**Kick-off: wall-climbing cockroach toy**

Our client, a consumer toy brand, wants a remote-controlled cockroach that runs across the floor, then straight up a wall or window. It is a gift and prank toy for children and adults. We make it under contract at 200,000 a year. Factory cost, packed without the handset, must stay below 7 US dollars.

What it must do:

- Drive on floors, smooth painted walls and glass: forward, back, steering and spinning on the spot, at 0.3 m/s or more.
- Keep at least 1.5 times the grip it needs on a vertical wall, even on a nearly flat cell, and stay put when the stick is released.
- Look alive: legs and head move as it runs. Black body, orange accents, glowing red eyes.
- Run 0.18 h (11 minutes) on the wall, drawing 6 W at 3.7 V. Recharge within 90 minutes.

Limits:

- At most 250 mm long, 200 mm wide and 65 mm high, with everything moving.
- At most 70 g, so that a fall hurts nobody.
- Survive a 1 m fall on a hard floor, and being picked up by one leg.
- Toy safety to EN 71 and EN IEC 62115. A 5.6 mm test finger must not reach the cell or any driven mechanism inside.

What it must work with:

- The brand's existing handset, which sends 38 kHz infrared, from 8 m.
- A USB Type-C cable at 5 V.

Indoor use only, dry, 5 to 40 °C.

The factory is a plastic-toy moulder with hand assembly. Its tool shop builds moulds that open in a straight line, without moving side cores. Its assemblers work with screwdrivers, small hand presses and simple jigs, so nothing may need adjusting on the line.

**Design reasoning**

### What the wall asks for

At the 70 g limit the toy weighs 0.69 N. With soft rubber on glass at a friction of 0.8, something must press it on with 0.69 / 0.8 = 0.86 N, or 1.3 N with the reserve. All of it has to come out of 6 W.

A rotor that blows away from the wall is the simplest answer. The largest that fits the body is about 50 mm across, and 0.86 N from it takes 0.86^1.5 / √(2 × 1.2 × 0.00196) = 11.6 W even if ideal. That is twice the budget, without reserve.

Suction under a flat belly costs far less, because the air is held in rather than thrown away. I choose a fan that empties a skirted space.

### Pressure under the belly

Measured to the middle of their lips, the skirts enclose about 54 by 69 mm, or 37 cm². A 28 mm impeller at 30,500 rpm has a tip speed of 44.7 m/s. Taking a quarter of ρu² gives 0.25 × 1.2 × 44.7² ≈ 600 Pa, hence 2.2 N. This is an estimate until measured. At 33,000 rpm it would be 700 Pa, but the fan would then draw 1.4 A, more than the run time allows.

The impeller is PA6, with eight vanes only 3 mm high, because they dish the plate upward at speed. It runs 0.6 mm above a bell-mouthed inlet 15 mm across. The motor stands upright in a PA6 frame. Its seat is moulded 0.1 mm small, since PA6 grows in room air and on the warm motor.

Four fabric strips form the seal. Their lips lean outward, so room air pushes them on to the surface.

### Wheels carry it, feet do not

Six walking feet would lift the belly and open the seal, which has only 1.8 mm to bridge. Two 18 mm wheels with silicone tyres keep that gap constant, and steer by their difference in speed. Two skids under the tail complete the stance.

The suction acts 5 mm behind the axle. Climbing, the weight, by estimate 17 mm off the wall, adds to the tail load: (2.2 × 5 + 0.62 × 17) / 66.5 = 0.32 N on the skids. That leaves 1.9 N on the tyres. They must pull about 0.75 N, which is the weight plus drag.

### One gear unit, used twice

Pulling 0.75 N takes 0.75 / 2 × 9 = 3.4 mN m per wheel. With the leg drive and friction I allow 5.5. A 6 mm coreless motor gives 0.15 mN m at 32,000 rpm. Two stages of 38:9 would yield 0.15 × 17.8 × 0.8 = 2.1 mN m, too little. Three stages, 75:1, give about 8 mN m at 70 % efficiency, and 23 at stall. The wheel then turns at 425 rpm, or 0.40 m/s.

The cost limit decides the layout. The same case, lid and gears serve both sides, turned half round, so the motors lie one behind the other across the middle. Gears are acetal on steel pins in moulded bores, without ball bearings or encoders. Each case grips its motor in a PP sleeve, which can stretch over the can.

### Movement borrowed from the wheels

A separate leg motor would need its own gears and driver, and the price has no room for them. Instead, a crank pin on each wheel, 3 mm off centre, slides an acetal rod to and fro. Its pins rock the middle leg from −42 to 22 degrees and the rear leg from −12 to 30. The left rod also reaches forward to an upright pin, 14.7 mm from the neck axis, and swings the whole front by atan(3 / 14.7) = 11.5 degrees each way.

Both front legs, their bridge and the beam for the head are one PP moulding. Thorax and head screw to it. The hub turns on a post of the chassis and one of the back shell, drawn together by a 10 mm screw. The beam's nose backs two ribs inside the brow, so a fall on the head doesn't load its screw alone.

### Thin skins, straight moulds

At 200,000 a year every plastic piece is injection moulded. The mass limit sets the walls: 0.9 mm for the ABS chassis and shell, 0.7 mm for the PP legs. Legs are channels, open below. Since the moulds have no side cores, the chassis's leg bearings and air slots run open to the top of its walls, and ribs in the shell close the bearings. Edges where cavity and core meet lean 3 or 4 degrees.

### Current, cell and leads

The controller holds the fan to 1.2 A, and each drive draws 0.17 A. A 300 mAh pouch cell, 6 by 20 by 32 mm, lies ahead of the gear units. The board is at the rear, with switch and charging socket facing down through the floor. On a wall the back faces the player, so the infrared receiver looks out through an opening behind the orange panel.

The leads of cell, drives and eyes pass through forks on the fan frame, clear of the impeller; those from the front run above the gear units. The eye leads pass close to the neck axis, where the swing hardly stretches them. The cell and fan plugs differ in size. The other three are alike and could be crossed, so the final test must cover them.

### Building and opening it

1. Fan into its frame, and frame into the chassis.
2. Cell on foam tape.
3. Gear units with wheels, rods and snapped-in legs, lowered from above. Their rear screws also hold the fan frame's side arms.
4. Board, then the front as one unit, then the plugs.
5. Back shell, with three screws from below.
6. Skirts, stuck on in a jig.

The cell is built in. Changing it means removing shell, front and gear units, which saves cost but stays open: from February 2027 EU law asks for batteries that users can replace, so for sale there the belly needs a screwed hatch.

### Check against the memo

- **Driving and looks:** met in layout. Each wheel has its own motor, legs and head move with the wheels, the black body has orange accents, and a red lamp lights each eye. The head moves only while the left wheel turns, and the controller's program is still to be written.
- **Size:** met, against 250 by 200 by 65 mm. 219 mm long and 175 mm wide. It stands 47.5 mm high, and about 59 mm with a rear foot at the top of its stroke.
- **Mass:** open. About 64 g by estimate is too near the 70 g limit to rely on until all pieces, leads and board components are weighed. My opening budget of 55 g and 166 mm width is overrun.
- **Speed:** met by calculation, 0.40 m/s against 0.3.
- **Grip:** 1.9 × 0.8 / 0.75 = 2 times. On a low cell I expect 570 Pa, or 2.1 N, which leaves 1.9 times. To be tested on glass and painted walls. Driving nose down, the tail skids carry almost nothing even on a full cell, (2.2 × 5 − 0.62 × 17) / 66.5 = 0.007 N. On a low cell the toy can tip on to its front skid, which lifts the rear lip by 1 × 40 / 37.5 = 1.1 mm, past its spare reach of 0.7 mm. That skid, now 1 mm up, must come below 0.6 mm.
- **Staying put:** to be tested. There is no brake, and a shorted motor resists only while it turns, so the toy could creep. The board therefore carries a tilt sensor, by which the controller feeds the motors enough to carry the weight, 0.62 / 2 × 9 = 2.8 mN m per wheel; the current has to be found by trial, and the sensor and its 3 V regulator add cost.
- **Run time and power:** not shown yet. 6 W would give 0.3 × 3.7 / 6 = 0.185 h, but with the fan at 1.4 A the circuit would draw 1.8 A, or 6.7 W, and last 10 minutes. The controller therefore holds the fan to 1.2 A, which makes 1.6 A in all, or 5.9 W and 0.3 / 1.6 = 0.188 h. That is only 4 % to spare, and so fast a discharge yields less than the rated capacity. A full cell must be timed on the wall; if it falls short, a larger one is needed.
- **Charging:** the board has a Type-C socket for 5 V. At 0.3 A the cell takes an hour plus the taper. To be tested.
- **Handset at 8 m:** to be tested.
- **Finger access:** to be tested. Under the front, the left rod's arm would lie open from below, from the side and, behind the leg, from above. So a trough of the chassis runs under its whole stroke, with walls that end 0.4 mm below the bridge. Over it the left front leg carries a ribbed web, 2.5 mm above those walls and 3.2 mm below the shell's rim; with the leg fully forward, the web still comes within about 1 mm of the bulkhead above the arm. The inlet ribs leave room for only a 4.4 mm circle, and the gap above the flanks is mostly 4.5 mm. It is 6.5 mm over the rear legs, where thigh and bearing rib must block it. The two windows beside the board would admit a finger at their full 8 mm, so a rib splits each into slots of (8 − 0.9) / 2 = 3.55 mm. The opening under the tail is taller than the finger; unless probing shows that the board keeps it off the impeller, ribs must cross the opening.
- **Lifting by a leg:** 0.62 N at 60 mm puts under 3 MPa in a middle leg's journal and about 4 in the split end of its axle. Snap and knee are to be tested.
- **5 to 40 °C:** to be tested. At 40 °C the fan's resettable fuse still holds 1.8 A, against the 1.2 A that the fan draws.
- **1 m fall, EN 71 and EN IEC 62115:** to be tested.
- **Factory:** met in layout. The moulded pieces are shaped for moulds that open in a straight line, and they go together with screws, presses, snaps and cement, with nothing to adjust.
- **Cost:** not costed. The packed toy must be priced against the 7 dollars before release. The shared gear unit, plain bores and wheel-driven legs serve it.

Two more weak spots remain. There is no slip clutch, so a leg or head held hard can damage its drive. The gear unit needs one, unless a sum shows that teeth, rods and forks bear the stall torque of 23 mN m. At full speed the front may overswing on to its stops, by estimate with up to 5 N, so wear and noise there need a trial.

design.py (build123d, millimetres) builds the pieces and their assembly, and ends with product, the parts list, where each made piece names the folder of its shop programs. Its other words: bodies: what moves as one, the first standing still; joins: how the copies of a body hold; joints: a tree, each at 0 in the pose drawn; holds_by: the pair that keeps a setting, or hand, or load; loops: pins that close a linkage; couples: gears, screws, belts and cables; rolls: how it runs on the floor; cables: drawn only; order: each copy with the way it comes from, and how far; show: about six seconds of the product at work; along: threaded on before the wire is fixed; yearly: how many are made in a year; spec: the ratings, loads, sizes and flows of such a product; drives: what moves each axis; tolerances: datums, sizes and fits that matter, by piece. Part 1 of 3:

FILE: design.py
"""Wall-climbing cockroach: a suction fan, two geared wheels, and rods that rock the legs and swing the head."""

import functools
from math import acos, atan, cos, degrees, hypot, pi, radians, sin, sqrt, tan

from build123d import *

# The head points to -y, the left side is +x. Outlines are (x, y, corner size); a half outline is the left one.

WALL, HEAD_WALL = 0.9, 0.95  # back shell and chassis; head and thorax
LEG_WALL, CASE_WALL = 0.7, 0.7  # PP mouldings
DRAFT, SHUT_OFF = 1.5, 4  # of walls; of the edges of windows and steps, beside which the halves of a mould shut on each other
COVE = 0.5  # radius of the inside corners between the walls of chassis, head and back shell
PLAY = 0.2  # running fits, on the diameter
GLUE = 0.03

# Axes
WHEEL_Y, WHEEL_D = 7.5, 18
WHEEL_Z = WHEEL_D / 2
HIP_SPAN, HIP_Z = 14, 12  # the middle and rear legs rock about cross axes before and behind the wheels
MIDDLE_Y, REAR_Y = WHEEL_Y - HIP_SPAN, WHEEL_Y + HIP_SPAN
NECK_Y = -36  # thorax, head and front legs swing about the round boss
FAN_Y = WHEEL_Y + 20

# Back shell
RIM_Z, RIM_LOW, SHELL_FOOT = 23, 19, 15
ROOF = [(-32, 21, 30), (-20, 26.5, 32.3), (-5, 30.5, 35.6), (10, 32, 37.2), (25, 31.5, 37.3), (40, 30.3, 36.2), (60, 28, 33.8),
        (80, 24.3, 31), (95, 17.5, 28.5), (112, 9, 26), (136, 4.5, 24)]  # y, half width at the rim, height of the ridge
ROOF_ROUND = 0.2  # rounding of the ridge, as a share of the half width
RIM_BEAD = 0.25  # the open rim over the legs is this much thicker
PLAN = [(0, -27), (12, -27, 3), (22.5, -25.3, 3), (29, -13, 7), (32.2, 4, 10), (31.2, 28, 10), (28.3, 60, 10), (25.3, 80, 6), (16.6, 95, 5), (8, 108, 4), (0, 116, 2)]
TAIL = [(0, 84), (17.5, 84), (17.8, 94, 1.5), (16.8, 101, 1), (15, 102.5, 0.6), (14, 108.5, 1), (12, 110.5, 0.6), (10, 117.5, 1.5), (0, 126.5, 2)]
SHELL_EDGE = [(-50, RIM_LOW), (9, RIM_LOW), (13, 21), (30, 21), (34, RIM_LOW), (52, RIM_LOW), (56, SHELL_FOOT), (82, SHELL_FOOT), (94, 18.9), (112, 18.9), (130, 22)]  # y, z
APRON = [(0, -24), (8.5, -23.5, 2), (17.5, -17.5, 2), (19.5, -3), (0, -3)]
WING = [(0, -4), (16, -5.5), (24.5, 0, 1), (25, 20, 8), (24, 52, 10), (21.5, 72, 8), (15, 89, 5), (8, 97.5, 2), (6, 84), (0, 76)]
SPINE = [(0, -2, 2), (9, -15, 2), (14.5, -14.5, 3), (16.3, -5, 3), (16, 14, 8), (14.2, 40, 8), (12, 57, 1.5), (0, 81, 2)]
TAIL_STEP, APRON_STEP, WING_STEP, PAD_STEP, SPINE_STEP = -1.3, 0.5, 0.9, 1.4, 1.8  # above the roof
GILL = [(15.6, 26.5, 0.6), (22.3, 29.5, 2), (22.8, 36.5, 3), (15.1, 32.8, 0.6)]
GILLS, GILL_PITCH, GILL_SHIFT, GILL_STEP = 4, 8.6, -0.6, 1.65
PAD = [(18.2, -1.3, 0.8), (22.8, 2, 0.8), (22.9, 13, 0.8), (18.3, 8.5, 0.8)]
RIVETS, RIVET_D = [(19.3, 1.4), (21.7, 3.4), (21.8, 10.3), (19.4, 8)], 0.9  # on the pads
STUDS = [(74, 2.4), (5.5, 4.4)]  # on the spine: y, diameter
MARKS = [[(11.8, 78, 0.3), (13.8, 85, 0.3), (10, 86.5, 0.3)], [(16.8, 68.5, 0.3), (16.2, 78, 0.3), (14.3, 74, 0.3)]]
CHEVRON = [(0, 0, 1), (4.6, -7.5), (4.6, -5.3), (0, 2.2, 1)]
CHEVRON_YS = (84.5, 88, 91.5, 95)
EYELET = [(0, 55.5), (3.1, 55.5, 0.6), (3.1, 64.5, 0.6), (0, 64.5)]  # the infrared receiver looks out here
CREST = [(0, -21), (11.5, -21, 2.5), (0, 3, 4)]  # triangular boss
CREST_AT, CREST_SLOPE = (0, -19.6, 35.7), 13
TONGUE_R, TONGUE_FOOT, TONGUE_WALL = 8.3, 30.5, 1
TONGUE_TIERS = [(TONGUE_R, 33.4), (6.6, 34.3), (4.9, 35.2)]  # radius, top
TONGUE_BAR, TONGUE_DENT = 5.2, (8, 4, 0.3)

# Inserts
PANEL = [(0, 12.6, 2.5), (5.5, 3, 2), (10.3, 3.6, 3), (10.1, 25, 8), (8, 47, 4), (3.6, 53, 2), (0, 53)]
PANEL_T, PANEL_LEDGE = 1, 1
PANEL_RIB = [(0, 0.4, 1.2), (1.8, -1.2, 0.9), (2.6, -4.2, 0.3), (3.3, -3.4, 0.3), (2.4, 0.4, 1.2), (0, 2.4, 1.5)]
PANEL_SCALE = [(3.7, -3.9, 0.3), (5.5, -6.6, 0.3), (5.5, -4.4, 0.7), (3.7, -2, 0.3)]
PANEL_RIB_YS = (15, 20.8, 26.6, 32.4)
PANEL_PATCH = [(6.5, 35.5, 0.4), (6.2, 43.5, 0.8), (2.6, 49, 0.4), (2.4, 41.3, 0.8)]
TRIANGLE = [(0, 0), (6.1, 0, 1.8), (0, 12.4, 1.8)]
TRIANGLE_BAR, TRIANGLE_H = 1.9, 1.2
MOUTH_W, MOUTH_H, MOUTH_T, MOUTH_RIBS, MOUTH_STRIP = 8.8, 9.6, 1.2, 4, 1.2

# Thorax and head
THORAX = [(-68, 15.8, 13, 31.6), (-41.5, 19.6, 15.2, 32.3), (-39.3, 19.9, 15.6, 33.3), (-32, 21, 16.3, 33)]  # y, half width at the knuckle and at the top, top
CHANNEL_W, CHANNEL_DEEP = 5.8, 0.7
THORAX_KNEE, THORAX_FOOT = 24.5, 11.5
COLLAR = [(0, -67.6), (10.5, -67.6, 0.8), (10, -64.3, 0.8), (0, -64.3)]
BADGE = [(0, -64), (4, -64), (2.6, -54, 1), (0, -54)]
BADGE_FACE, BADGE_EYE_Y = [(0, -62.2), (2.5, -62.2, 0.4), (1.7, -56, 0.6), (0, -56)], -60
RAIL = [(13, -64.5), (14.2, -64.5), (16, -42.6), (14.8, -42.6)]  # along each shoulder
COMB_FRAME = [(7.3, -62.9, 0.8), (12.4, -62.9, 1.2), (14.3, -42.7, 1.2), (8.1, -42.7, 0.8)]
CHEEK = [(13.5, -67.2, 1), (18.8, -66.8, 2), (20.2, -59, 3), (18.6, -52.5, 2), (13.5, -52.5, 1)]
CHEEK_TOP = 24.5
COMB_R, COMB_DEEP, COMB_PITCH, COMB_ROWS, COMB_AT = 0.95, 0.2, 2.2, 8, (9, -61)  # honeycomb
HEAD = [(-86.5, 8.6, 21.5), (-84, 11.6, 24.6), (-80, 14.8, 29.4), (-76, 16.2, 32), (-72, 16, 32.6), (-68.9, 14.6, 31.4)]  # y, half width, top
CROWN_W, CROWN_RISE = (3, 6.2), 0.7  # the ridge between the eyes: half width in front and behind
HEAD_WAIST, HEAD_FOOT = 17, 4.8
HEAD_BAND = (1.8, 0.3)  # along the rim and behind the eyes: width, height
HEAD_EDGE = [(-100, HEAD_FOOT), (-89.5, HEAD_FOOT), (-83, 7.8), (-72, 9.3), (-60, 9.3)]  # y, z
BROW = [(0, -89.4), (8.2, -89.3, 1), (10.8, -83.3, 0.8), (10, -80), (0, -80)]
JAW = [(0, -92.2), (4.7, -92.2, 0.3), (9, -91, 0.8), (13.4, -82.8, 0.8), (12.8, -79), (0, -79)]
JAW_PANEL = (5.6, 5, 4.1)  # on each side of the jaw: width, height, above the foot
BROW_STEPS, BROW_STEP = (22.6, 21.1, 19.6), (8, 0.15)  # heights; width and depth
BROW_TOP, JAW_TOP, JAW_LEAN = 24.5, 16, 5
EYE_X, EYE_Y, EYE_SILL, EYE_SLOPE, EYE_SUNK = 6.8, -73.2, 26.3, 33, 0.15
LAMP_AT, LAMP_Z = (9.7, -76.2), 22
ANTENNA_AT, ANTENNA_SPLAY = (6.6, -86.4), 3
ANTENNA = [(0, 1), (0.6, 6.2), (3.2, 12.5), (8.5, 17.7), (16, 20.8), (26, 21.3), (37, 20.1), (48, 18.8), (59, 17.8), (70, 17.1), (79, 16.8)]  # back, up
ANTENNA_D = [(0, 3.5), (0.25, 3.1), (0.5, 2.6), (0.75, 2.1), (1, 1.4)]  # share of its length, diameter
ANTENNA_COLLAR = 5.4
ANTENNA_PEG, ANTENNA_FLAT, ANTENNA_BARB, ANTENNA_TIGHT = 2.6, 0.9, 3.2, 0.2  # a soft peg with a flat, tight in its hole

# Legs. A limb is rows of (along, across, top, half width, corner size), an edge is (along, height)
KNEE_R, KNEE_W = 6.2, 7.1
SHIN = [[(1.5, 0, 5.9, 6.8, 2.2), (21, 0, -2.2, 6.2, 2.4)], [(8.4, 0, -2.2, 7.1, 0.5), (18.4, 0, -6.6, 6.8, 0.5)], [(18, 0, -1.9, 5.1, 1.8), (31, 0, -8.2, 4.7, 1.8)],
        [(28, 0, -8.9, 4.4, 1.6), (41.5, 0, -8.3, 3.7, 1.5), (43.6, 0, -9.3, 3.1, 1.2)]]
SHIN_EDGE = [(5.6, -2.6), (8.2, -3.6), (9, -6), (17.5, -10.4), (19.5, -10.4), (21, -10), (30, -13.4), (46, -11.3)]
SHIN_PAD, SHIN_ANKLE = (8, 12.5, 3, 0.7), (30, -9.2, 3.9, 3.2)  # from, to, half width, height; along, height, radius, half width
TOE_PAD, REAR_TOE_PAD = (35.5, 39.5, 1.9, 0.3), (83, 88, 1.7, 0.3)
TOE_NOTCH = [(-2.1, 0, 0.9), (1.5, -3.2), (1.5, 3.2)]  # between the two claws, from their tips
FRONT_KNEE, FRONT_SWEEP, FRONT_LIFT = (38.8, -42.4, 24.2), -15, 0
FRONT_THIGH = [(-5, -38.6, 19.7, 6.3, 2), (22, -39, 19.7, 5.9, 2)]  # runs on under the thorax, as a bridge to the other leg
MIDDLE_KNEE, MIDDLE_SWEEP, MIDDLE_LIFT = (45.8, -6.8, 23), 22.5, 6
HIP_X = 27.5  # where the thighs begin
THIGH_H = 6.8
MIDDLE_THIGH = [(HIP_X, MIDDLE_Y, HIP_Z + THIGH_H / 2, 5.8, 2), (31, MIDDLE_Y, HIP_Z + THIGH_H / 2 + 1, 6, 2)]
HIP_WALL = 2  # the end wall that carries a leg's axle is so many walls thick
REAR_KNEE, REAR_KNEE_R, REAR_KNEE_W = (54.8, 26, 25), 6.7, 8
REAR_THIGH = [[(HIP_X, REAR_Y, 15.3, 7, 4), (31.5, REAR_Y + 0.3, 16.8, 7.1, 4), (53, 25.7, 29.6, 6.2, 4)],
              [(31, REAR_Y + 2.3, 17.4, 3.6, 1.6), (49, 26.9, 30.7, 3.6, 1.6)]]
REAR_THIGH_EDGE = [(0, 8), (31, 8), (55, 21.8), (90, 21.8)]
REAR_SHIN = [[(27, 54.8, 31.4, 7.1, 2.4), (50, 58.7, 26.3, 6.2, 2.4)], [(47, 58.2, 26, 5.2, 1.8), (69, 61.8, 20.7, 4.8, 1.8)],
             [(66, 61.3, 19.6, 4.4, 1.6), (91, 65.8, 24.7, 3.4, 1.4), (93.5, 66.3, 24.2, 2.9, 1.2)]]
REAR_SHIN_EDGE = [(30, 21.8), (33, 21.8), (36, 18.2), (48, 15.8), (50, 16.6), (68, 14), (96, 22.2)]
REAR_PAD, REAR_ANKLE = (35, 40, 3, 0.6), (68, 18.8, 3.2, 3.1)
SPURS, SPUR_FROM, SPUR_PITCH, SPUR_R = 5, 69.5, 3.3, 1.3

# Screws, bosses and pegs. The bosses under the show faces are short and cored to their roots; hollow towers reach up to them
SCREW_D, SCREW_L, LONG_SCREW_L, NECK_SCREW_L = 1.4, 4, 5, 10
PILOT_D, PILOT_DEEP, CLEAR_D, WELL_D = 1.1, 4.8, 1.6, 3
BOSS_D, PILLAR_D = 2.8, 3  # under a show face; on the chassis
SHELL_POSTS, WELL_TOP = [(22.5, 57.5), (-22.5, 57.5)], 20
THORAX_POSTS, HEAD_POST, TOWER_TOP = [(12, -41.4), (-12, -41.4)], (0, -74), 26.2
CHIN_TAB = (-72.5, 16.5)  # front end and top of the thorax's two tabs, which are cemented into the head
PANEL_LUGS = [(8.5, 18), (-8.5, 18), (6.75, 39), (-6.75, 39)]
MOUTH_KEY = (3, 2.6)

# Chassis
BELLY_Z, CHASSIS_TOP, BAY_Z, TRANSOM_Z = 1.8, 14.5, 4.5, 9
FLOOR_Z = BELLY_Z + WALL
CHASSIS_X, BULKHEAD_Y = 26.9, -24.5
TRAY = [(0, -40.8), (4.8, -40.8, 3.5), (4.8, BULKHEAD_Y, 1), (24.9, BULKHEAD_Y, 1.6), (CHASSIS_X, -19, 2), (CHASSIS_X, 52, 0.8), (29.3, 55, 1), (27.5, 78.5, 8), (0, 78.5)]
HOLD, NECK_BOX = [(0, BULKHEAD_Y), *TRAY[3:]], [*TRAY[:2], (TRAY[2][0], BULKHEAD_Y + WALL, 1.6), (0, BULKHEAD_Y + WALL)]  # behind and before the bulkhead
KEEL = [(-45, 8), (-33, 8), (BULKHEAD_Y, 3.6), (-21.5, BELLY_Z), (46.5, BELLY_Z), (52, BAY_Z), (75.5, BAY_Z), (84, 10)]  # y, z
KEEL_BLEND, BILGE_R = 0.8, 1  # size of the keel's corners; outside radius between floor and walls
GUNWALE = [(-55, HIP_Z), (-30.5, HIP_Z), (-25.5, CHASSIS_TOP + 0.2), (48.5, CHASSIS_TOP + 0.2), (51.5, HIP_Z), (69, HIP_Z), (73, TRANSOM_Z), (95, TRANSOM_Z)]  # the walls of the neck and of the bay are lower
OUTLETS, OUTLET_Y, OUTLET_PITCH, OUTLET = 4, 39.5, 4.5, (2.1, 5)  # the air leaves through these slots and under the tail: width, height of the sill
BAY_WINDOW = (22, 67.6, 8, 13.2)  # saves weight, and has a rib down its middle against fingers: x, y, width, length
VENTS, VENT_W, VENT_PITCH, VENT_FROM = 7, 4.1, 5.2, 53  # under the board
VENT_L, OUTER_VENT_L = 15.5, 7  # the outer two end short of the board's side screw
GUARD_H, GUARD_R = 2.7, 11.5  # ribs across the inlet
# The suction presses tyres and rear skids on the wall. The front skid touches only when the wheels have given 0.64
SKIDS, SKID = [(0, -30, 1), (17, 74, 0), (-17, 74, 0)], (1, 2.4, 8)  # x, y, height above the floor; width, length at the tip and at the root
NECK_D, NECK_FOOT = 4.8, 12.5  # the neck's hub turns on a post of the chassis and one of the round boss, which a screw draws together
NECK_PIN, NECK_PILOT, NECK_TOP = 3.2, 25.5, 32  # the upper post: diameter at its tip, where the thread begins, shoulder
SKIRT_T, SKIRT_HEM, SKIRT_BEND = 0.3, 2.8, 0.5
SKIRT_ANGLE, SKIRT_FREE = 30, 15  # the lips are creased so much further than they sit, and reach 0.7 past the tyres
SKIRT_X, SKIRT_FROM, SKIRT_TO = 25.6, -20.5, 45.5  # the creases of a mitred frame under the belly
SKIRT_LIP = (BELLY_Z - SKIRT_T - SKIRT_BEND * (1 - cos(radians(SKIRT_ANGLE)))) / sin(radians(SKIRT_ANGLE))

# Bridge of the front legs, which carries thorax and head
BRIDGE_Z, BRIDGE_FRONT = FRONT_THIGH[0][2] - THIGH_H, FRONT_THIGH[1][1] - FRONT_THIGH[1][3]
BEAM_TOP, BEAM_HALF = 23, 2.8
BROW_RIB = (1.6, 0.6, 0.7)  # two ribs inside the brow leave room for the beam's gate between them: x, width, depth
BEAM_NOSE = (BROW[0][1] + HEAD_WALL + BROW_RIB[2] + 0.05, 2.2)  # y, half width; it backs those ribs, and takes a knock on the nose off the head's screw
BEAM_EDGE = [(-140, 21), (BEAM_NOSE[0], 21), (HEAD_POST[1], 19.5), (BRIDGE_FRONT - 2, BRIDGE_Z), (NECK_Y + 5, BRIDGE_Z)]  # y, z
NECK_STOP = (10, -26.7, 1.2)  # two horns meet the bulkhead at 13.5 degrees: x, y, thickness
TILLER, TILLER_PIN, TILLER_TOP = 14.7, 2.8, 17.4  # the left rod's upright pin runs in a closed slot, abreast of the neck axis
TILLER_BAR, TILLER_ARM = (9.6, 12.1), (1.6, 5.5)  # from, to height; thickness, width at the root. The bar springs if the head is forced round
# Fingers are kept off the arm by a trough of the chassis and by a web on the left front leg, which passes over the bulkhead and under the back shell
ARM_TROUGH = [(3, -36.2), (9.5, -41.8, 1.4), (25.5, -41.8, 1.4), (25.5, BULKHEAD_Y + 2), (3, BULKHEAD_Y + 2)]
ARM_TROUGH_Z = (8.1, 12.5)  # bottom, top
ARM_WEB, ARM_WEB_Z, ARM_WEB_RIBS = (13, 25, -36, -21), (15, 15.8, 17.5), (16, 22)  # x and y, from and to; bottom, top, top of its ribs; x of the ribs

# Leg drive: a crank pin on each wheel slides a rod, whose pins rock the forks of two legs
THROW, CRANK_PIN, ROD_PIN = 3, 2.4, 2.4
STUB_D, JOURNAL_D = 4.4, 5.2
BARB, BARB_L, PRONG_GAP, PRONG_L = 0.4, 1.1, 1.5, 5.3  # the split end of a leg's axle snaps through the gear lid
ROD_X, LEVER_X, ROD_RIM, END_FLOAT = (22.6, 24), (24.15, 25.85), 1.2, 0.15
PIN_END = LEVER_X[1] - 2 * END_FLOAT - 0.05  # with all end float taken up, the pins stay inside the forks
MIDDLE_PIN, REAR_PIN = (1.15, 4.55), (-1.35, 7.5)  # behind and above the leg's axis, at mid stroke
MIDDLE_FORK, REAR_FORK = (7.1, 3.8), (9.6, 4.6)  # height, half width
CAP_X, CAP_W = (26.15, 27.15), 3  # ribs in the back shell close the legs' outer bearings
LEFT_CRANK, RIGHT_CRANK = 30, 112  # as it stands; 0 is the rod's rear end

# Gear units. Seen from outside: x across, y up from the axle; z is the distance from the robot's middle
MODULE, PINION_TEETH, GEAR_TEETH, SHIFT, BACKLASH = 0.3, 9, 38, 0.4, 0.06
STAGE = GEAR_TEETH / PINION_TEETH  # three stages, 75 : 1
CENTRES = MODULE * (PINION_TEETH + GEAR_TEETH) / 2
TRAIN_TURNS = (120, 10, 40)  # from the axle to the slow gear, to the fast gear, to the motor; the fast pinion clears the axle gear by 0.5
GEAR_W, PINION_W, GEAR_ROOM = 1, 1.3, 6.25
GEAR_HOLES, GEAR_HOLE_D, GEAR_HOLE_R = 5, 2.2, 3.4
CASE_Z, LID_Z = 11.6, 17.3
FAST_Z = 12.8
SLOW_Z, FINAL_Z = FAST_Z + PINION_W, FAST_Z + 2 * PINION_W
END_PLAY, SPACER_D, SPACER_SHIFT = 0.1, 2.8, 0.4  # spacers lean away from the next gear
PIN_D, PIN_L, PIN_Z, AXLE_D, AXLE_L, AXLE_Z = 0.8, 6, 11.3, 1.5, 10, 11.7
PIN_PLAY, AXLE_PLAY = 0.06, 0.12  # gear moulds hold bores and centres to 0.03
TIGHT, KNURL, MOTOR_TIGHT = 0.01, 0.08, 0.09  # on the diameter
KNURL_BAND, DRIVE_SEAT_BAND = (-0.04, 0.03), (-0.06, 0.03)  # under and over size: of the bores that are pressed on knurls; of the motors' seats
CASE_FOOT, LID_FOOT, CASE_SCREW = 7.8, 9.4, (-1.3, 13.6)
GATE_TAB = (1, 2, 1)  # on the case's rim, it keeps the gate's scar off the lid: length, width, thickness
CASE_PEGS, CASE_PEG_D, CASE_PEG_L = [(6.3, -4.8), (-6.3, -4.8)], 1.3, 2.2
EAR_X, EAR_SPAN, EAR_T, EAR_W = 20, FAN_Y - WHEEL_Y, 1.3, 4.2  # each lid is screwed down before and behind its wheel, in the plane of the tyre
WHEEL_X, WHEEL_WALL, WHEEL_GAP = (18.3, 22.3), 0.6, 0.35
TYRE_T, TYRE_W, TYRE_STRETCH = 1.1, 3.6, 0.015  # drawn as fitted; it is moulded smaller by this share
TYRE_LUGS, TYRE_LUG = 18, (0.45, 1.2)  # round the rim, which key the tyre both ways: height, width
DRIVE_MOTOR = (6, 12, 0.8, 4.5, 2.2)  # can diameter and length, shaft diameter and length, nose
SLEEVE_L, PINION_Z, PINION_L = 5, 12.5, 2
KEEPER_D, KEEPER_GAP, KEEPER_OFF = 1.4, 0.3, (2.6, -1)  # a pin behind each motor, clear of its leads, keeps it in its seat; from the motor's axis

# Fan. At 30500 rpm it keeps an estimated 600 Pa under the 37 cm2 between the skirts: 2.2 N, 5 behind the axle.
# Climbing, the tyres bear 1.9 N of that and pull 0.75 N; at a friction of 0.8, 55 % of the suction is enough
FAN_MOTOR = (8.5, 20, 1, 5, 3)
IMPELLER_D, IMPELLER_T, VANES, VANE_T, VANE_H, INLET_D = 28, 0.7, 8, 0.6, 3, 15  # at speed the vanes dish the plate toward the frame, so they are low
SHROUD_Z, VANE_Z, FRAME_Z = 4.6, 5.2, 10.5
FRAME_ARMS, FRAME_WALL, SOCKET_H = [(EAR_X, 0), (EAR_X, 180), (17.2, 270)], 0.6, 5.5  # length, direction
FAN_SEAT, FAN_SEAT_GROWTH = FAN_MOTOR[0] - MOTOR_TIGHT, 0.1  # drawn as it runs; it is moulded smaller by what PA6 grows in room air and on the hot motor
FAN_SEAT_BAND = (-0.1, 0)  # under and over size, cold, once the frame is conditioned
EAR_Z = FRAME_Z + FRAME_WALL  # the gear units' rear ears lie on the frame's arms
CLIP_X, CLIP_SLOT, CLIP_FLOOR, CLIP_TOP = 9.5, 1.15, 19, 23.6  # forks that grip the leads above the impeller

# Electrics
CELL, CELL_Y, TAPE = (31.5, 20, 6), -11.3, (20, 12, 1)  # pouch cell 602030
CELL_X, CELL_CAP = -0.8, 4.5  # the pouch lies clear of the middle legs' axles; length of its thinner end, the protection board
CELL_RIB_L, CELL_RIB_TOPS = 4, (4.5, 6)  # a rib at each end of the pouch keeps it there; the low one passes under the protection board
BOARD, BOARD_Y, BOARD_Z = (36, 26, 0.6), 63, 11.2
BOARD_HOLES, BOARD_RESTS = [(0.4, 10.9), (15.4, 10.9), (-15, 0)], [(9.7, -11.5), (-9.7, -11.5)]  # two screws flank the charging socket; ribs stand under the headers
SWITCH_AT, USB_AT, CHARGE_LAMP_AT = (-7.5, 8.5), (7.5, 8.5), (14.5, 8.3)  # under the board
SWITCH, SWITCH_LEVER, SWITCH_STEP = (10.6, 4.4, 4.5), (2, 1.5, 4), 2
SWITCH_PINS, SWITCH_LEGS = (-3, -1, 1, 3), (-5.1, 5.1)
USB, USB_MOUTH, USB_WINDOW = (8.94, 3.16, 6.5), (8.34, 2.56), (9.6, 3.8)  # USB Type-C receptacle
USB_LEGS = (-4.1, 4.1)
RECEIVER_AT, RECEIVER_PITCH, RECEIVER_Z = (0, -5.2), 2.54, 30
TILT_AT, TILT_SENSOR = (10, 1), (2, 2, 1)
# Headers: pitch, length, width, height, pins behind the middle, hole, length of the pins
CELL_PLUG, FAN_PLUG = (2.5, 7.5, 3.8, 6, 0.3, 1, 3.2), (2, 5.9, 4.5, 6, 0.55, 0.75, 3.4)  # JST EH and JST PH, which can't be swapped
SMALL_PLUG = (1.25, 4.25, 3.2, 4.2, -0.45, 0.5, 2.3)  # Molex PicoBlade
PLUGS = {"cell": (-13.3, -10.35, CELL_PLUG), "fan": (13.5, -9.5, FAN_PLUG), "left drive": (-6.3, -10, SMALL_PLUG), "right drive": (6.3, -10, SMALL_PLUG), "eyes": (0, -10, SMALL_PLUG)}
LAMP_D = 3
POWER_LEAD, THIN_LEAD, LOOM_Z = 1.2, 0.6, 27  # AWG 26 and AWG 32


def slope(angle):
    return tan(radians(angle))


def whole(half):
    """The symmetric outline of a left half."""
    return [*half, *[(-p[0], *p[1:]) for p in reversed(half) if p[0]]]


def sides(outline):
    """An outline on the left and its mirror image."""
    return [outline, [(-p[0], *p[1:]) for p in reversed(outline)]]


def shifted(outline, dx, dy):
    return [(p[0] + dx, p[1] + dy, *p[2:]) for p in outline]


def inset(outline, by):
    """An anticlockwise outline, drawn in by so much. Points in line with their neighbours drop out."""
    result = []
    for before, point, after in zip([outline[-1], *outline], outline, [*outline[1:], outline[0]]):
        here = Vector(point[:2])
        a, b = (here - Vector(before[:2])).normalized(), (Vector(after[:2]) - here).normalized()
        turn = a.cross(b).Z / (1 + a.dot(b))
        if abs(turn) > 1e-6:
            moved = here + Vector(-a.Y - b.Y, a.X + b.X) * (by / (1 + a.dot(b)))
            size = point[2] if len(point) > 2 else 0
            result.append((moved.X, moved.Y, size and max(size - by * turn, 0.15)))
    return result


def ring(corners, sizes):
    """A closed wire through corners in space, each blended over its size."""
    ends = []
    for before, here, after, size in zip([corners[-1], *corners], corners, [*corners[1:], corners[0]], sizes):
        ends.append([here + (to - here).normalized() * min(size, 0.47 * (to - here).length) for to in (before, after)])
    edges = []
    for (enter, leave), here, size, (following, _) in zip(ends, corners, sizes, [*ends[1:], ends[0]]):
        edges += [Edge.make_bezier(enter, here, leave)] if size else []
        edges.append(Edge.make_line(leave, following))
    return Wire(edges)


def level(outline, z, by=0.0):
    """The outline as a wire at height z, which may be a function of x and y."""
    points = inset(outline, by)
    return ring([Vector(x, y, z(x, y) if callable(z) else z) for x, y, _ in points], [p[2] for p in points])


def tower(outline, z, z0, z1, draft=DRAFT, by=0.0):
    """A drafted prism from z0 to z1 that has the outline at height z; it narrows upward if the draft is positive."""
    return Solid.make_loft([level(outline, end, by + (end - z) * slope(draft)) for end in (z0, z1)], ruled=True)


def box(x0, x1, y0, y1, size=0):
    return [(x0, y0, size), (x1, y0, size), (x1, y1, size), (x0, y1, size)]


def stud(x, y, d):
    return box(x - d / 2, x + d / 2, y - d / 2, y + d / 2, d / 2)


def post(x, y, z0, z1, d, draft=1.0):
    """A round post or core pin, d across at z1, that widens toward z0."""
    grown = d / 2 + abs(z1 - z0) * slope(draft)
    base = Plane((x, y, z0), z_dir=(0, 0, z1 - z0))
    return Solid.make_cone(grown, d / 2, abs(z1 - z0), base) if draft else Solid.make_cylinder(d / 2, abs(z1 - z0), base)


def under(edge, along, reach=60, lean=0, blend=0):
    """All that lies below an edge line, which runs along "x" or "y"; its two ends may lean, and its corners be blended."""
    points = [*edge, *[(a + way * (z + 30) * slope(lean), -30) for (a, z), way in ((edge[-1], 1), (edge[0], -1))]]
    corners = [Vector((a, -reach, z) if along == "x" else (-reach, a, z)) for a, z in points]
    return Solid.extrude(Face(ring(corners, [blend] * len(corners))), (0, 2 * reach, 0) if along == "x" else (2 * reach, 0, 0))


def rounded(body, radius, way=1):
    """A drafted body with the edges round its top filleted, or round its bottom if way is -1."""
    if not radius:
        return body
    edges = [edge for face in body.faces() if way * face.normal_at().Z > 0.5 for edge in face.edges()]
    return body.fillet(radius, [edge for edge in edges if edges.count(edge) == 1])


def between(rows, at):
    """The row at a place, on the straight line through the two nearest rows."""
    a, b = next(((a, b) for a, b in zip(rows, rows[1:]) if at <= b[0]), rows[-2:])
    return [p + (q - p) * (at - a[0]) / (b[0] - a[0]) for p, q in zip(a, b)]


def union(first, *others):
    return first.fuse(*others)


# ---------------------------------------------------------------- back shell and its inserts
def roof_z(x, y):
    _, half, ridge = between(ROOF, y)
    fall = (hypot(x / half, ROOF_ROUND) - ROOF_ROUND) / (hypot(1, ROOF_ROUND) - ROOF_ROUND)
    return ridge - (ridge - RIM_Z) * fall


def ceiling_z(x, y, wall):
    """The roof, a wall further in, measured square to it where it is steepest."""
    return roof_z(x, y) - wall * hypot(1, (roof_z(x + 1, FAN_Y) - roof_z(x - 1, FAN_Y)) / 2, 0.15)


@functools.cache
def roof_body(wall):
    sections = [[Vector(x, y, ceiling_z(x, y, wall)) for x in (-35, -26, -18, -11, -6, -2.5, 0, 2.5, 6, 11, 18, 26, 35)] for y in (*range(-32, 133, 12), 136)]
    wires = []
    for crown in sections:
        feet = [Vector(p.X, p.Y, -10) for p in (crown[-1], crown[0])]
        curve = Edge.make_spline(crown, parameters=[p.X for p in crown])
        wires.append(Wire([curve, *Wire.make_polygon([crown[-1], *feet, crown[0]], close=False).edges()]))
    return Solid.make_loft(wires)


def roof(step, wall=0.0):
    """All below the roof, raised by a step; with a wall, the room under it."""
    return Pos(0, 0, step) * roof_body(wall)


def left_of(body):
    """The left half of a body, and a little more."""
    return body.split(Plane.YZ.offset(-2), Keep.TOP)


def plate(outline, step, wall=0.0, bevel=0.35, foot=12):
    """The left half of a plate that stands on the roof, with a bevelled edge."""
    top = step - 1.13 * wall
    wires = [level(outline, foot, wall / 2 - 2.6 * bevel), level(outline, lambda x, y: roof_z(x, y) + top - 2.6, wall / 2 - 2.6 * bevel),
             level(outline, lambda x, y: roof_z(x, y) + top + 1, wall / 2 + bevel), level(outline, 45, wall / 2 + bevel)]
    return left_of(Solid.make_loft(wires, ruled=True)) & roof(step, wall)


def roof_caps(outlines, step, wall=0.0, by=0.0):
    """Upright prisms that end at a step of the roof."""
    return Compound([tower(outline, 30, 20, 45, 0, by) & roof(step, wall) for outline in outlines])


def relief(outlines, step, foot):
    """Small upright ornaments between two steps of the roof."""
    return roof_caps(outlines, step) - roof(foot)


CREST_PLANE = Plane(CREST_AT, x_dir=(1, 0, 0), z_dir=(0, -sin(radians(CREST_SLOPE)), cos(radians(CREST_SLOPE))))


def tongue(radius, top, wall=0.0, foot=TONGUE_FOOT - 0.2, cove=0.0):
    """One tier of the round boss; the lower two run back into the shell."""
    disc = rounded(post(0, NECK_Y, foot, top - wall, 2 * (radius - wall), 3), cove)
    half = radius - 0.3 - 1.2 * wall if radius == TONGUE_R else TONGUE_BAR - wall
    if radius < TONGUE_BAR:
        return disc
    return disc + rounded(tower(box(-half, half, NECK_Y + 2.5, -18), top, foot + 0.01, top - wall + (radius < TONGUE_R) * 0.6 - 0.1, 3), cove)


def tongue_rooms(wall, foot, cove=0.0):
    """The hollow under the three tiers; the middle one leaves more wall, for the dent."""
    return [tongue(*tier, wall * (1.25 if k == 1 else 1), foot + 0.5 * k, cove) for k, tier in enumerate(TONGUE_TIERS)]


def shell_body(wall=0.0, foot=12, cove=0.0):
    """The left half of the back without its ornaments; with a wall, the room in it, whose corners have this cove."""
    crest = tower(whole(CREST), 33, foot + 14, 44, 14, wall).split(CREST_PLANE.offset(-wall), Keep.BOTTOM)
    bead = RIM_BEAD * wall / WALL
    plan = [(x - bead * (x > 26) * (1 if y < FAN_Y + 1 else 0.4), y + bead * (y == PLAN[0][1]), *size) for x, y, *size in PLAN]
    back = left_of(tower(whole(plan), RIM_Z, foot, 45, by=wall)) & roof(0, wall)
    tail = left_of(tower(whole(TAIL), 20, foot, 45, 3, wall)) & roof(TAIL_STEP, wall)
    return union(rounded(back, cove), rounded(tail, cove), plate(whole(WING), WING_STEP, wall, foot=foot + 1), plate(whole(SPINE), SPINE_STEP, wall, foot=foot + 2), rounded(crest, cove))


def gills():
    return [shifted(GILL, k * GILL_SHIFT, k * GILL_PITCH) for k in range(GILLS)]


def shell_pockets(wall):
    """The rooms under the apron, the left pad and the left gills."""
    return [roof(APRON_STEP, wall) & left_of(tower(whole(APRON), 30, 15, 45, 0, wall + 0.3)),
            *roof_caps([PAD], PAD_STEP, wall, wall - 0.2).solids(), *roof_caps(gills(), GILL_STEP, wall, wall - 0.3).solids()]


def shell_underside():
    """All below the rim, and below the round boss, where the lamp leads come in."""
    half = TONGUE_R + 0.4
    return [under(SHELL_EDGE, "y", lean=SHUT_OFF), tower(box(-half, half, NECK_Y - half, PLAN[0][1] + 1.5), TONGUE_FOOT, 10, TONGUE_FOOT, SHUT_OFF)]


@functools.cache
def make_back_shell():
    """The left half with its plates and ornaments is hollowed and mirrored; the neck's post follows."""
    with BuildPart() as shell:
        add(shell_body())
        add([tongue(*tier) for tier in TONGUE_TIERS])
        add(tower(box(0.1 - TONGUE_R, TONGUE_R - 0.1, PLAN[0][1] + 1, -19), TONGUE_FOOT, RIM_Z + 4, TONGUE_FOOT + 0.2, 3))  # carries the boss down to the roof
        split(bisect_by=Plane.YZ, keep=Keep.TOP)
        add([plate(whole(APRON), APRON_STEP, bevel=0.2, foot=15), *[plate(outline, GILL_STEP, bevel=0.55, foot=16) for outline in gills()]])
        add([roof_caps([PAD], PAD_STEP), roof_caps(MARKS, WING_STEP + 0.35), roof_caps([stud(0, y, d) for y, d in STUDS], SPINE_STEP + 0.45)])
        add([roof_caps([stud(x, y, RIVET_D) for x, y in RIVETS], PAD_STEP + 0.25), CREST_PLANE * tower(whole(TRIANGLE), 0, -0.4, 0.7, 15, TRIANGLE_BAR + 0.1)])  # the latter locates the triangle
        add([left_of(tower(whole(shifted(CHEVRON, 0, y)), 30, 20, 45, 0)) & roof(APRON_STEP + 0.15) for y in CHEVRON_YS])
        split(bisect_by=Plane.YZ, keep=Keep.TOP)
        add(shell_body(WALL, 10, COVE), mode=Mode.SUBTRACT)
        add(shell_pockets(WALL), mode=Mode.SUBTRACT)
        add(tongue_rooms(TONGUE_WALL, 10, COVE), mode=Mode.SUBTRACT)
        with Locations((0, NECK_Y + 9, TONGUE_TIERS[1][1] + 0.5)):
            Box(TONGUE_DENT[0], TONGUE_DENT[1], 2 * TONGUE_DENT[2], mode=Mode.SUBTRACT)
        add([*shell_underside(), tower(whole(PANEL), 35, 28, 45, 0, PANEL_LEDGE), tower(whole(EYELET), 35, 28, 45, 0)], mode=Mode.SUBTRACT)
        for y in (MIDDLE_Y, REAR_Y):  # bearing caps, braced to the rim
            cap = tower(box(*CAP_X, y - CAP_W / 2, y + CAP_W / 2), SHELL_FOOT, SHELL_FOOT, 30, -0.6)
            brace = tower(box(CAP_X[1] - 0.2, between([p[1::-1] for p in PLAN[3:6]], y)[1] - 0.7, y - 0.55, y + 0.55), RIM_Z - 1.6, RIM_Z - 1.6, 30, -1)
            add((cap + brace) & roof(-0.4))
        x, y = SHELL_POSTS[0]
        add(post(x, y, RIM_Z + 6, WELL_TOP, BOSS_D, 0.6) & roof(-0.05))
        add(post(x, y, WELL_TOP, ceiling_z(x + PILOT_D / 2, y, WALL), PILOT_D, 0), mode=Mode.SUBTRACT)
        half = shell.part.solid()
        add(half.fuse(half.mirror(Plane.YZ), glue=True), mode=Mode.REPLACE)
        radius, top = TONGUE_TIERS[-1]  # the neck's upper post
        gusset = tower(box(1, radius - 0.8, -WALL / 2, WALL / 2), NECK_TOP, NECK_TOP, top - TONGUE_WALL / 2, -0.6)
        add([post(0, NECK_Y, top - TONGUE_WALL / 2, WELL_TOP, NECK_PIN, 0.5), *[Pos(0, NECK_Y) * Rot(0, 0, turn) * gusset for turn in (45, 135, 225, 315)]])
        add([post(0, NECK_Y, WELL_TOP, NECK_PILOT, CLEAR_D - 0.1, 0.5), post(0, NECK_Y, WELL_TOP, top - TONGUE_WALL, PILOT_D, 0)], mode=Mode.SUBTRACT)
    return shell.part


@functools.cache
def make_back_panel():
    seat = SPINE_STEP + GLUE
    with BuildPart() as panel:
        add(relief([whole(PANEL)], seat + PANEL_T, seat))
        ribs, scales = ([[(x * (1 + 0.09 * k), y + at, size) for x, y, size in outline] for k, at in enumerate(PANEL_RIB_YS)] for outline in (PANEL_RIB, PANEL_SCALE))
        add(relief([whole(half) for half in ribs], seat + PANEL_T + 0.5, seat + 0.4))
        add(relief([outline for half in (*scales, PANEL_PATCH) for outline in sides(half)], seat + PANEL_T + 0.3, seat + 0.4))
        add(relief([box(x - 0.45, x + 0.45, y, y + 4) for x, y in PANEL_LUGS], seat + 0.4, seat - 1))  # locate it in the opening
        add(post(0, FAN_Y + KEEPER_OFF[1], 45, EAR_Z + FAN_MOTOR[1] + KEEPER_GAP, KEEPER_D, 0.6) & roof(seat + 0.4))  # keeps the fan motor down
    return panel.part


def make_triangle():
    with BuildPart() as triangle:
        add(tower(whole(TRIANGLE), 0, 0, TRIANGLE_H, 12))
        add(tower(whole(TRIANGLE), 0, -0.1, TRIANGLE_H + 0.1, -10, TRIANGLE_BAR), mode=Mode.SUBTRACT)
    return triangle.part


def make_mouth():
    pitch, half = MOUTH_H / MOUTH_RIBS, MOUTH_W / 2 - MOUTH_STRIP - 0.2
    with BuildPart() as mouth:
        add(tower(box(-MOUTH_W / 2, MOUTH_W / 2, 0, MOUTH_H, 0.5), 0, 0, WALL, 3))
        for k in range(MOUTH_RIBS):
            add(tower(box(-half, half, k * pitch + 0.15, (k + 1) * pitch - 0.15, 0.5), WALL, WALL, MOUTH_T, 35))
        add([tower(strip, WALL, WALL, MOUTH_T + 0.2, 20) for strip in sides(box(half + 0.1, MOUTH_W / 2 - 0.1, 0.15, MOUTH_H - 0.15, 0.4))])
        with Locations((0, MOUTH_KEY[1] / 2, -WALL / 2)):
            Box(*MOUTH_KEY, WALL)  # keys it in the jaw
    return mouth.part


# ---------------------------------------------------------------- thorax and head
def thorax_top(y):
    return between(THORAX, y)[3]


def thorax_body(wall=0.0, foot=8):
    sections = []
    for k, (y, half, flat, top) in enumerate(THORAX):
        lean = (k == 0) - (k == len(THORAX) - 1)
        low, bed = half + (THORAX_KNEE - foot) * slope(DRAFT), top - CHANNEL_DEEP - 0.1 * wall
        outline = inset(whole([(low, foot), (half, THORAX_KNEE, 2), (flat, top, 1.3), (CHANNEL_W + 1.2, top, 0.3), (CHANNEL_W, bed, 0.3)]), wall * (1.1 if k > 1 else 1))
        outline = [(x, z if z > foot + 2 else foot, size) for x, z, size in outline]
        corners = [Vector(x, y + (1.1 * lean or 0.3) * wall + lean * (z - THORAX_KNEE) * slope(2), z) for x, z, _ in outline]
        sections.append(ring(corners, [p[2] for p in outline]))
    cheeks = [[level(cheek, foot + 0.2, wall - 0.3), level(cheek, CHEEK_TOP - 3 - wall / 3, wall), level(cheek, CHEEK_TOP - wall, wall / 2 + 1.7)] for cheek in sides(CHEEK)]
    return union(*[Solid.make_loft(wires, ruled=True) for wires in (sections, *cheeks)])


def thorax_plates(wall=0.0):
    """Collar and badge; with a wall, the rooms under them."""
    return [tower(whole(COLLAR), 32.1, 30.6 - 2 * wall, 32.1 - 1.1 * wall, 4, wall), tower(whole(BADGE), 31.9, 30.8 - 2 * wall, 31.9 - 1.1 * wall, 25, 0.7 * wall)]


def thorax_underside():
    """All below the rim and in its arches."""
    _, root_y, root_top, root_w, _ = FRONT_THIGH[1]
    return [under([(-90, THORAX_FOOT), (-10, THORAX_FOOT)], "y"),
            post(0, NECK_Y, 25, 34, 2 * TONGUE_R + 1.3, SHUT_OFF), tower([(-8.6, NECK_Y), (8.6, NECK_Y), (10.4, -28), (-10.4, -28)], 33, 5, 34.5, SHUT_OFF),  # round the boss
            tower(box(-30, 30, root_y - root_w - 1.3, root_y + root_w + 2.5), root_top, 5, root_top + PLAY, SHUT_OFF),  # for the front legs
            tower(box(-15.5, 15.5, -35, -25), 27, 5, 27, SHUT_OFF),  # before the back shell
            tower(box(-11, 11, -70, -64), 20, 8, 30, SHUT_OFF) & under([(-12, 23.5), (-6, 29), (6, 29), (12, 23.5)], "x", 80)]  # behind the head, for the beam and the lamp leads


def chin_tabs(by=0.0):
    """Two pieces of a shell that fits inside the head."""
    front, top = CHIN_TAB
    strips = Compound([tower(outline, top, THORAX_FOOT, top, 1) for outline in sides(box(11.3, 17, front, HEAD[-1][0] + 1.2))])
    return ((skull(HEAD_WALL + GLUE + by) - skull(2 * HEAD_WALL + GLUE, 1)) & strips).solids()


@functools.cache
def make_thorax():
    deck = Plane((0, 0, between(THORAX[:2], 0)[3]), x_dir=(1, 0, 0), z_dir=(0, THORAX[0][3] - THORAX[1][3], THORAX[1][0] - THORAX[0][0]))
    with BuildPart() as thorax:
        add(thorax_body())
        add(thorax_plates())
        add(tower(whole(BADGE_FACE), 32.2, 31.5, 32.2, 15))
        add([deck * tower(outline, -0.9, -4, -0.9, 4) for outline in sides(RAIL)])
        add([deck * (tower(outline, 0, -0.5, 2 * COMB_DEEP, 10) - tower(outline, COMB_DEEP, COMB_DEEP, 1, -10, 0.5)) for outline in sides(COMB_FRAME)])
        add([thorax_body(HEAD_WALL, 6), *thorax_plates(HEAD_WALL)], mode=Mode.SUBTRACT)
        with BuildSketch(deck.offset(COMB_DEEP)):
            with Locations(*[(s * (COMB_AT[0] + 0.9 * COMB_PITCH * column + 0.13 * row), COMB_AT[1] + COMB_PITCH * (row + column / 2)) for s in (1, -1) for row in range(COMB_ROWS) for column in (0, 1)]):
                RegularPolygon(COMB_R, 6)
        extrude(amount=-COMB_DEEP, mode=Mode.SUBTRACT)
        add(post(0, BADGE_EYE_Y, 32.5, 31.8, 2.8, 10), mode=Mode.SUBTRACT)
        add(post(0, BADGE_EYE_Y, 31.7, 32.2, 0.9, 30))
        add(thorax_underside(), mode=Mode.SUBTRACT)
        for x, y in THORAX_POSTS:
            add(post(x, y, thorax_top(y) - 0.45, TOWER_TOP, BOSS_D, 0.6))
            add(post(x, y, TOWER_TOP, thorax_top(y) - HEAD_WALL - 0.1, PILOT_D, 0), mode=Mode.SUBTRACT)
        add(chin_tabs())
    return thorax.part


@functools.cache
def skull(wall=0.0, foot=2):
    """The dome of the head, open at the back if it is a room."""
    sections = []
    room = max(wall, 0) * (wall > EYE_SUNK)
    for y, half, top in [*HEAD[:-1], between(HEAD, HEAD[-1][0] + room)]:
        _, ahead_half, ahead_top = between(HEAD, y - 1)
        deep = wall + 0.2 * room * (y > HEAD[-2][0] - 1)
        half, top = half - deep * hypot(1, half - ahead_half), top - deep * hypot(1, top - ahead_top)
        y += room * (y == HEAD[0][0])
        rise, low = top - HEAD_WAIST, half + (HEAD_WAIST - foot) * slope(DRAFT)
        arcs = [Edge.make_bezier((s * half, y, HEAD_WAIST), (s * (half - 0.6 * rise * slope(DRAFT)), y, HEAD_WAIST + 0.6 * rise), (s * 0.6 * half, y, top), (0, y, top)) for s in (1, -1)]
        legs = Wire.make_polygon([(-half, y, HEAD_WAIST), (-low, y, foot), (low, y, foot), (half, y, HEAD_WAIST)], close=False)
        sections.append(Wire([*arcs, *legs.edges()]))
    return Solid.make_loft(sections)


def sill_plane(side, by=0.0):
    normal = Vector(side * sin(radians(EYE_SLOPE)), 0, cos(radians(EYE_SLOPE)))
    return Plane((side * EYE_X, 0, EYE_SILL), z_dir=normal).offset(-by)


def eye_socket(side, by=0.0):
    outline = sides(box(EYE_X, 25, -95, EYE_Y))[side < 0]
    return tower(outline, EYE_SILL, 10, 40, -2, -by).split(sill_plane(side, by), Keep.TOP)


def head_body(wall=0.0, foot=2, cove=0.0):
    """Dome, brow and jaw; with a wall, the room in them, whose corners have this cove."""
    sockets = [eye_socket(s, wall) for s in (1, -1)]
    dome = skull(wall, foot).cut(*sockets)
    if cove:
        dome = dome.fillet(cove, new_edges(skull(wall, foot), *sockets, combined=dome))
    brow = rounded(tower(whole(BROW), BROW_TOP, foot + 0.2, BROW_TOP - wall, 3, wall), cove)
    jaw = rounded(tower(whole(JAW), HEAD_FOOT, foot + 0.4, JAW_TOP - wall, JAW_LEAN, wall), cove)
    seats = [post(s * ANTENNA_AT[0], ANTENNA_AT[1], 40, BROW_TOP - wall + 0.02 * (wall == 0), ANTENNA_COLLAR + 0.3 + 2 * wall, 3) for s in (1, -1)]
    return (dome + (brow + jaw).cut(*sockets)).cut(*seats)


def mouth_notch():
    half = MOUTH_KEY[0] / 2 + 0.1
    top = HEAD_FOOT + MOUTH_KEY[1] + 0.3
    return tower(box(-half, half, -95, -90.3), top, 3, top, SHUT_OFF)


def crown(wall=0.0):
    """The ridge between the eyes; with a wall, the room in it."""
    outline = whole([(CROWN_W[0], -85.5, 1), (CROWN_W[1], -75, 2), (CROWN_W[1], -69.6, 1)])
    return skull(wall - CROWN_RISE, 10) & tower(outline, 30, 22, 40, 3, wall)


def antenna_place(side):
    return Pos(side * ANTENNA_AT[0], ANTENNA_AT[1], BROW_TOP + 0.02) * Rot(0, 0, -side * ANTENNA_SPLAY)


def peg_flat(by=0.0):
    return Solid.make_box(2, 6, 5, Plane((ANTENNA_FLAT - by, -3, -5)))

@functools.cache
def make_head():
    band, proud = HEAD_BAND
    with BuildPart() as head:
        add(head_body())
        add(crown())
        add(skull(-proud, 3) & union(under([(y, z + band) for y, z in HEAD_EDGE[2:]], "y"), tower(box(-20, 20, EYE_Y + 0.4, EYE_Y + 0.4 + band), 30, 5, 40, 1)))
        for k, z in enumerate(BROW_STEPS, 1):
            add(tower(box(-BROW_STEP[0] / 2, BROW_STEP[0] / 2, BROW[0][1] - k * BROW_STEP[1], BROW[0][1] + 0.4), BROW_TOP, JAW_TOP - 0.3, z, 3))
        add([head_body(HEAD_WALL, 1, COVE), crown(HEAD_WALL)], mode=Mode.SUBTRACT)
        add(under(HEAD_EDGE, "y"), mode=Mode.SUBTRACT)
        for s in (1, -1):
            a, b = (Vector(s * p[0], p[1], HEAD_FOOT) for p in JAW[2:4])
            outward = Vector(s * (b - a).Y, -s * (b - a).X).normalized()
            width, height, above = JAW_PANEL
            sill = Plane((a + b) / 2 + Vector(0, 0, above) - outward * (above * slope(JAW_LEAN) - 0.03), x_dir=(b - a) * s, z_dir=(0, 0, 1))
            add(sill * tower(box(-width / 2, width / 2, 0, 0.9), 0, 0, height, 1.5))
            add(antenna_place(s) * (post(0, 0, -1.5, 0, ANTENNA_PEG - ANTENNA_TIGHT, 0) - peg_flat(ANTENNA_TIGHT / 2)), mode=Mode.SUBTRACT)
            add(post(s * LAMP_AT[0], LAMP_AT[1], 27, LAMP_Z, LAMP_D + 2.1).split(sill_plane(s, 0.4), Keep.BOTTOM))
            add(post(s * LAMP_AT[0], LAMP_AT[1], LAMP_Z - 1, 28, LAMP_D + 0.15, 0), mode=Mode.SUBTRACT)
        across, width, depth = BROW_RIB
        ribs = sides(box(across - width / 2, across + width / 2, BROW[0][1] + HEAD_WALL / 2, BROW[0][1] + HEAD_WALL + depth))
        add([tower(outline, BEAM_TOP, BEAM_EDGE[0][1], BROW_TOP - HEAD_WALL / 2, -0.6) for outline in ribs])
        add(mouth_notch(), mode=Mode.SUBTRACT)
        top = between(HEAD, HEAD_POST[1])[2] + CROWN_RISE
        add(post(*HEAD_POST, top - 0.4, TOWER_TOP, BOSS_D, 0.6))
        add(post(*HEAD_POST, TOWER_TOP, top - HEAD_WALL - 0.2, PILOT_D, 0), mode=Mode.SUBTRACT)
    return head.part


def eye(side):
    with BuildPart() as lens:
        add(skull(EYE_SUNK))
        add(skull(EYE_SUNK + WALL, 1), mode=Mode.SUBTRACT)
        add(eye_socket(side, -GLUE), mode=Mode.INTERSECT)
    return lens.part


def make_left_eye():
    return eye(1)


def make_right_eye():
    return eye(-1)


@functools.cache
def make_antenna():
    path = Edge.make_spline([Vector(0, y, z) for y, z in ANTENNA], [Vector(0, 0, 1), Vector(0, 1, 0)])
    steps = [k / 16 for k in range(17)]
    places = [Plane(path @ step, x_dir=(1, 0, 0), z_dir=path % step) for step in steps]
    tip_d = ANTENNA_D[-1][1]
    with BuildPart() as antenna:
        with BuildSketch(Plane.XZ):
            neck = 0.05 - HEAD_WALL  # collar and barb squeeze the wall
            Polygon((0, neck - 1.8), (0.7, neck - 1.8), (ANTENNA_BARB / 2, neck - 0.3), (ANTENNA_BARB / 2, neck), (ANTENNA_PEG / 2, neck), (ANTENNA_PEG / 2, 0),
                    (ANTENNA_COLLAR / 2, 0), (ANTENNA_COLLAR / 2, 0.8), (2.1, 1.6), (0, 1.6), align=None)
        revolve(axis=Axis.Z)
        add(peg_flat(), mode=Mode.SUBTRACT)
        add(Solid.make_loft([Wire.make_circle(between(ANTENNA_D, step)[1] / 2, place) for step, place in zip(steps, places)]))
        add(Solid.make_cone(tip_d / 2, tip_d / 4, 0.6, places[-1]))
    return antenna.part


# ---------------------------------------------------------------- legs: channels, open below
def limb(rows, wall=0.0, foot=-20, along="x", butt=1):
    """A drafted bar with rounded top edges, running down to foot; with a wall, the room in it. Its first end is butt walls thick."""
    sections = []
    for k, (at, across, top, half, size) in enumerate(rows):
        way = (k == len(rows) - 1) - (k == 0)
        a, b = rows[max(k - 1, 0)], rows[min(k + 1, len(rows) - 1)]
        climb = (b[2] - a[2]) / (b[0] - a[0])
        top, half, spread = top - wall * (hypot(1, climb) + way * climb), half - wall, (top - foot) * slope(DRAFT)
        at -= way * wall * (1 if k else butt)
        corners = [(at + way * spread, across - half - spread, foot), (at + way * spread, across + half + spread, foot), (at, across + half, top), (at, across - half, top)]
        size = max(size - 0.8 * wall, 0.3)
        sections.append(ring([Vector(p if along == "x" else (p[1], p[0], p[2])) for p in corners], [0, 0, size, size]))
    return Solid.make_loft(sections, ruled=True)


def barrel(at, z, radius, half, wall=0.0, foot=-20, across=0.0, axis="y", bevel=0.0):
    """A knee or ankle: half a cylinder on drafted walls; an ankle's ends are bevelled."""
    lean, sections = radians(DRAFT), []
    steps = [(radius - wall - bevel, half - wall), (radius - wall, half - wall - bevel)] if bevel else [(radius - wall, half - 1.2 * wall)]
    for r, v in [*steps, *[(r, -v) for r, v in reversed(steps)]]:
        side, waist = r * cos(lean), z + r * sin(lean)
        low = side + (waist - foot) * slope(DRAFT)
        points = [(at + u, across + v + v / abs(v) * (z - w) * slope(DRAFT), w) for u, w in ((side, waist), (0, z + r), (-side, waist), (-low, foot), (low, foot))]
        points = [p if axis == "y" else (p[1], p[0], p[2]) for p in points]
        sections.append(Wire([Edge.make_three_point_arc(*points[:3]), *Wire.make_polygon([*points[2:], points[0]], close=False).edges()]))
    return Solid.make_loft(sections, ruled=True)


def toe_notch(along, across, top, wall):
    return tower(shifted(TOE_NOTCH, along, across), top, top - 27, top + 4, -1, -wall)


def knee_place(knee, sweep):
    return Location(knee, (0, 0, sweep))


def lifted(rows, lift, column):
    return [(*r[:column], r[column] + r[0] * slope(lift), *r[column + 1:]) for r in rows]


def thigh(root, knee, wall=0.0, foot=0):
    return limb([*root, (knee[0] - 2.5, knee[1], knee[2] + 4.4, 5.9, 2)], wall, foot, butt=HIP_WALL)


def pad(rows, start, end, half, rise):
    """The rows of a pad that lies on a limb."""
    return [(at, across, top + rise, half, 0.6) for at, across, top, *_ in (between(rows, start), between(rows, end))]


def short_leg_body(root, knee, sweep, lift, wall=0.0, foot=0):
    """Thigh, knee, shin and foot of a front or middle leg."""
    low = foot - knee[2]
    at, z, radius, half = SHIN_ANKLE
    lower = union(barrel(0, 0, KNEE_R, KNEE_W, wall, low), *[limb(lifted(rows, lift, 2), wall, low + 0.1 * (k + 1)) for k, rows in enumerate(SHIN)],
                  limb(lifted(pad(SHIN[0], *SHIN_PAD), lift, 2), wall, -3 - wall),
                  barrel(at, z + at * slope(lift), radius, half, wall, low + 0.45, bevel=1.1 - wall / 2))
    lower -= toe_notch(*lifted(SHIN[-1], lift, 2)[-1][:3], wall)
    return knee_place(knee, sweep) * lower + thigh(root, knee, wall, foot + 0.5)


def short_leg_underside(root, knee, sweep, lift):
    """All below the lower edge: under the toothed shin and round the knee, and under the thigh."""
    place = knee_place(knee, sweep)
    low = root[0][2] - THIGH_H
    edge = lifted(SHIN_EDGE, lift, 1)
    (a, low_a), (b, low_b) = edge[2:4]
    teeth = [(a + (b - a) * k / 10, low_a + (low_b - low_a) * k / 10 + 0.45 * (k % 2)) for k in range(1, 10)]
    heel_u = SHIN_EDGE[0][0]
    heel_w = -sqrt(KNEE_R**2 - heel_u**2)
    shin_side = place * under([(-heel_u, heel_w), (heel_u, heel_w), *edge[1:3], *teeth, *edge[3:]], "x", 20, SHUT_OFF)
    shin_side -= place * Solid.make_cylinder(KNEE_R, 50, Plane((0, -25, 0), z_dir=(0, 1, 0)))
    thigh_side = under([(root[0][0] - 2, low), (root[1][0], low), (knee[0] - 4.5, knee[2] - 3.4), (knee[0] + 5, knee[2] - 3.4)], "x", lean=SHUT_OFF)
    shin_side -= place * tower(box(-20, 0, -30, 30), 0, -60, 20, 0) - thigh_side  # the thigh's walls run on into the knee at their full depth
    thigh_side -= place * tower(box(0.3 - heel_u, 60, -30, 30), -3.4, -60, 20, -SHUT_OFF)
    return [shin_side, thigh_side]


def short_leg(root, knee, sweep, lift):
    place = knee_place(knee, sweep)
    toe = lifted(pad(SHIN[-1], *TOE_PAD), lift, 2)
    with BuildPart() as leg:
        add(short_leg_body(root, knee, sweep, lift))
        add(place * limb(toe, foot=toe[0][2] - 1.5))
        hub = Solid.make_cylinder(KNEE_R / 2, 4 * KNEE_W, Plane((0, -2 * KNEE_W, 0), z_dir=(0, 1, 0)))
        add(place * (hub & tower(box(-KNEE_R, KNEE_R, -KNEE_W - 0.1, KNEE_W + 0.1), -KNEE_R / 2, -KNEE_R, KNEE_R, 0.6)))  # hub of the knee
        add(short_leg_body(root, knee, sweep, lift, LEG_WALL, -1), mode=Mode.SUBTRACT)
        add(short_leg_underside(root, knee, sweep, lift), mode=Mode.SUBTRACT)
    return leg.part


FRONT_LEG = (FRONT_THIGH, FRONT_KNEE, FRONT_SWEEP, FRONT_LIFT)
MIDDLE_LEG = (MIDDLE_THIGH, MIDDLE_KNEE, MIDDLE_SWEEP, MIDDLE_LIFT)


STUB_FROM = LID_Z - 0.2 - BARB_L
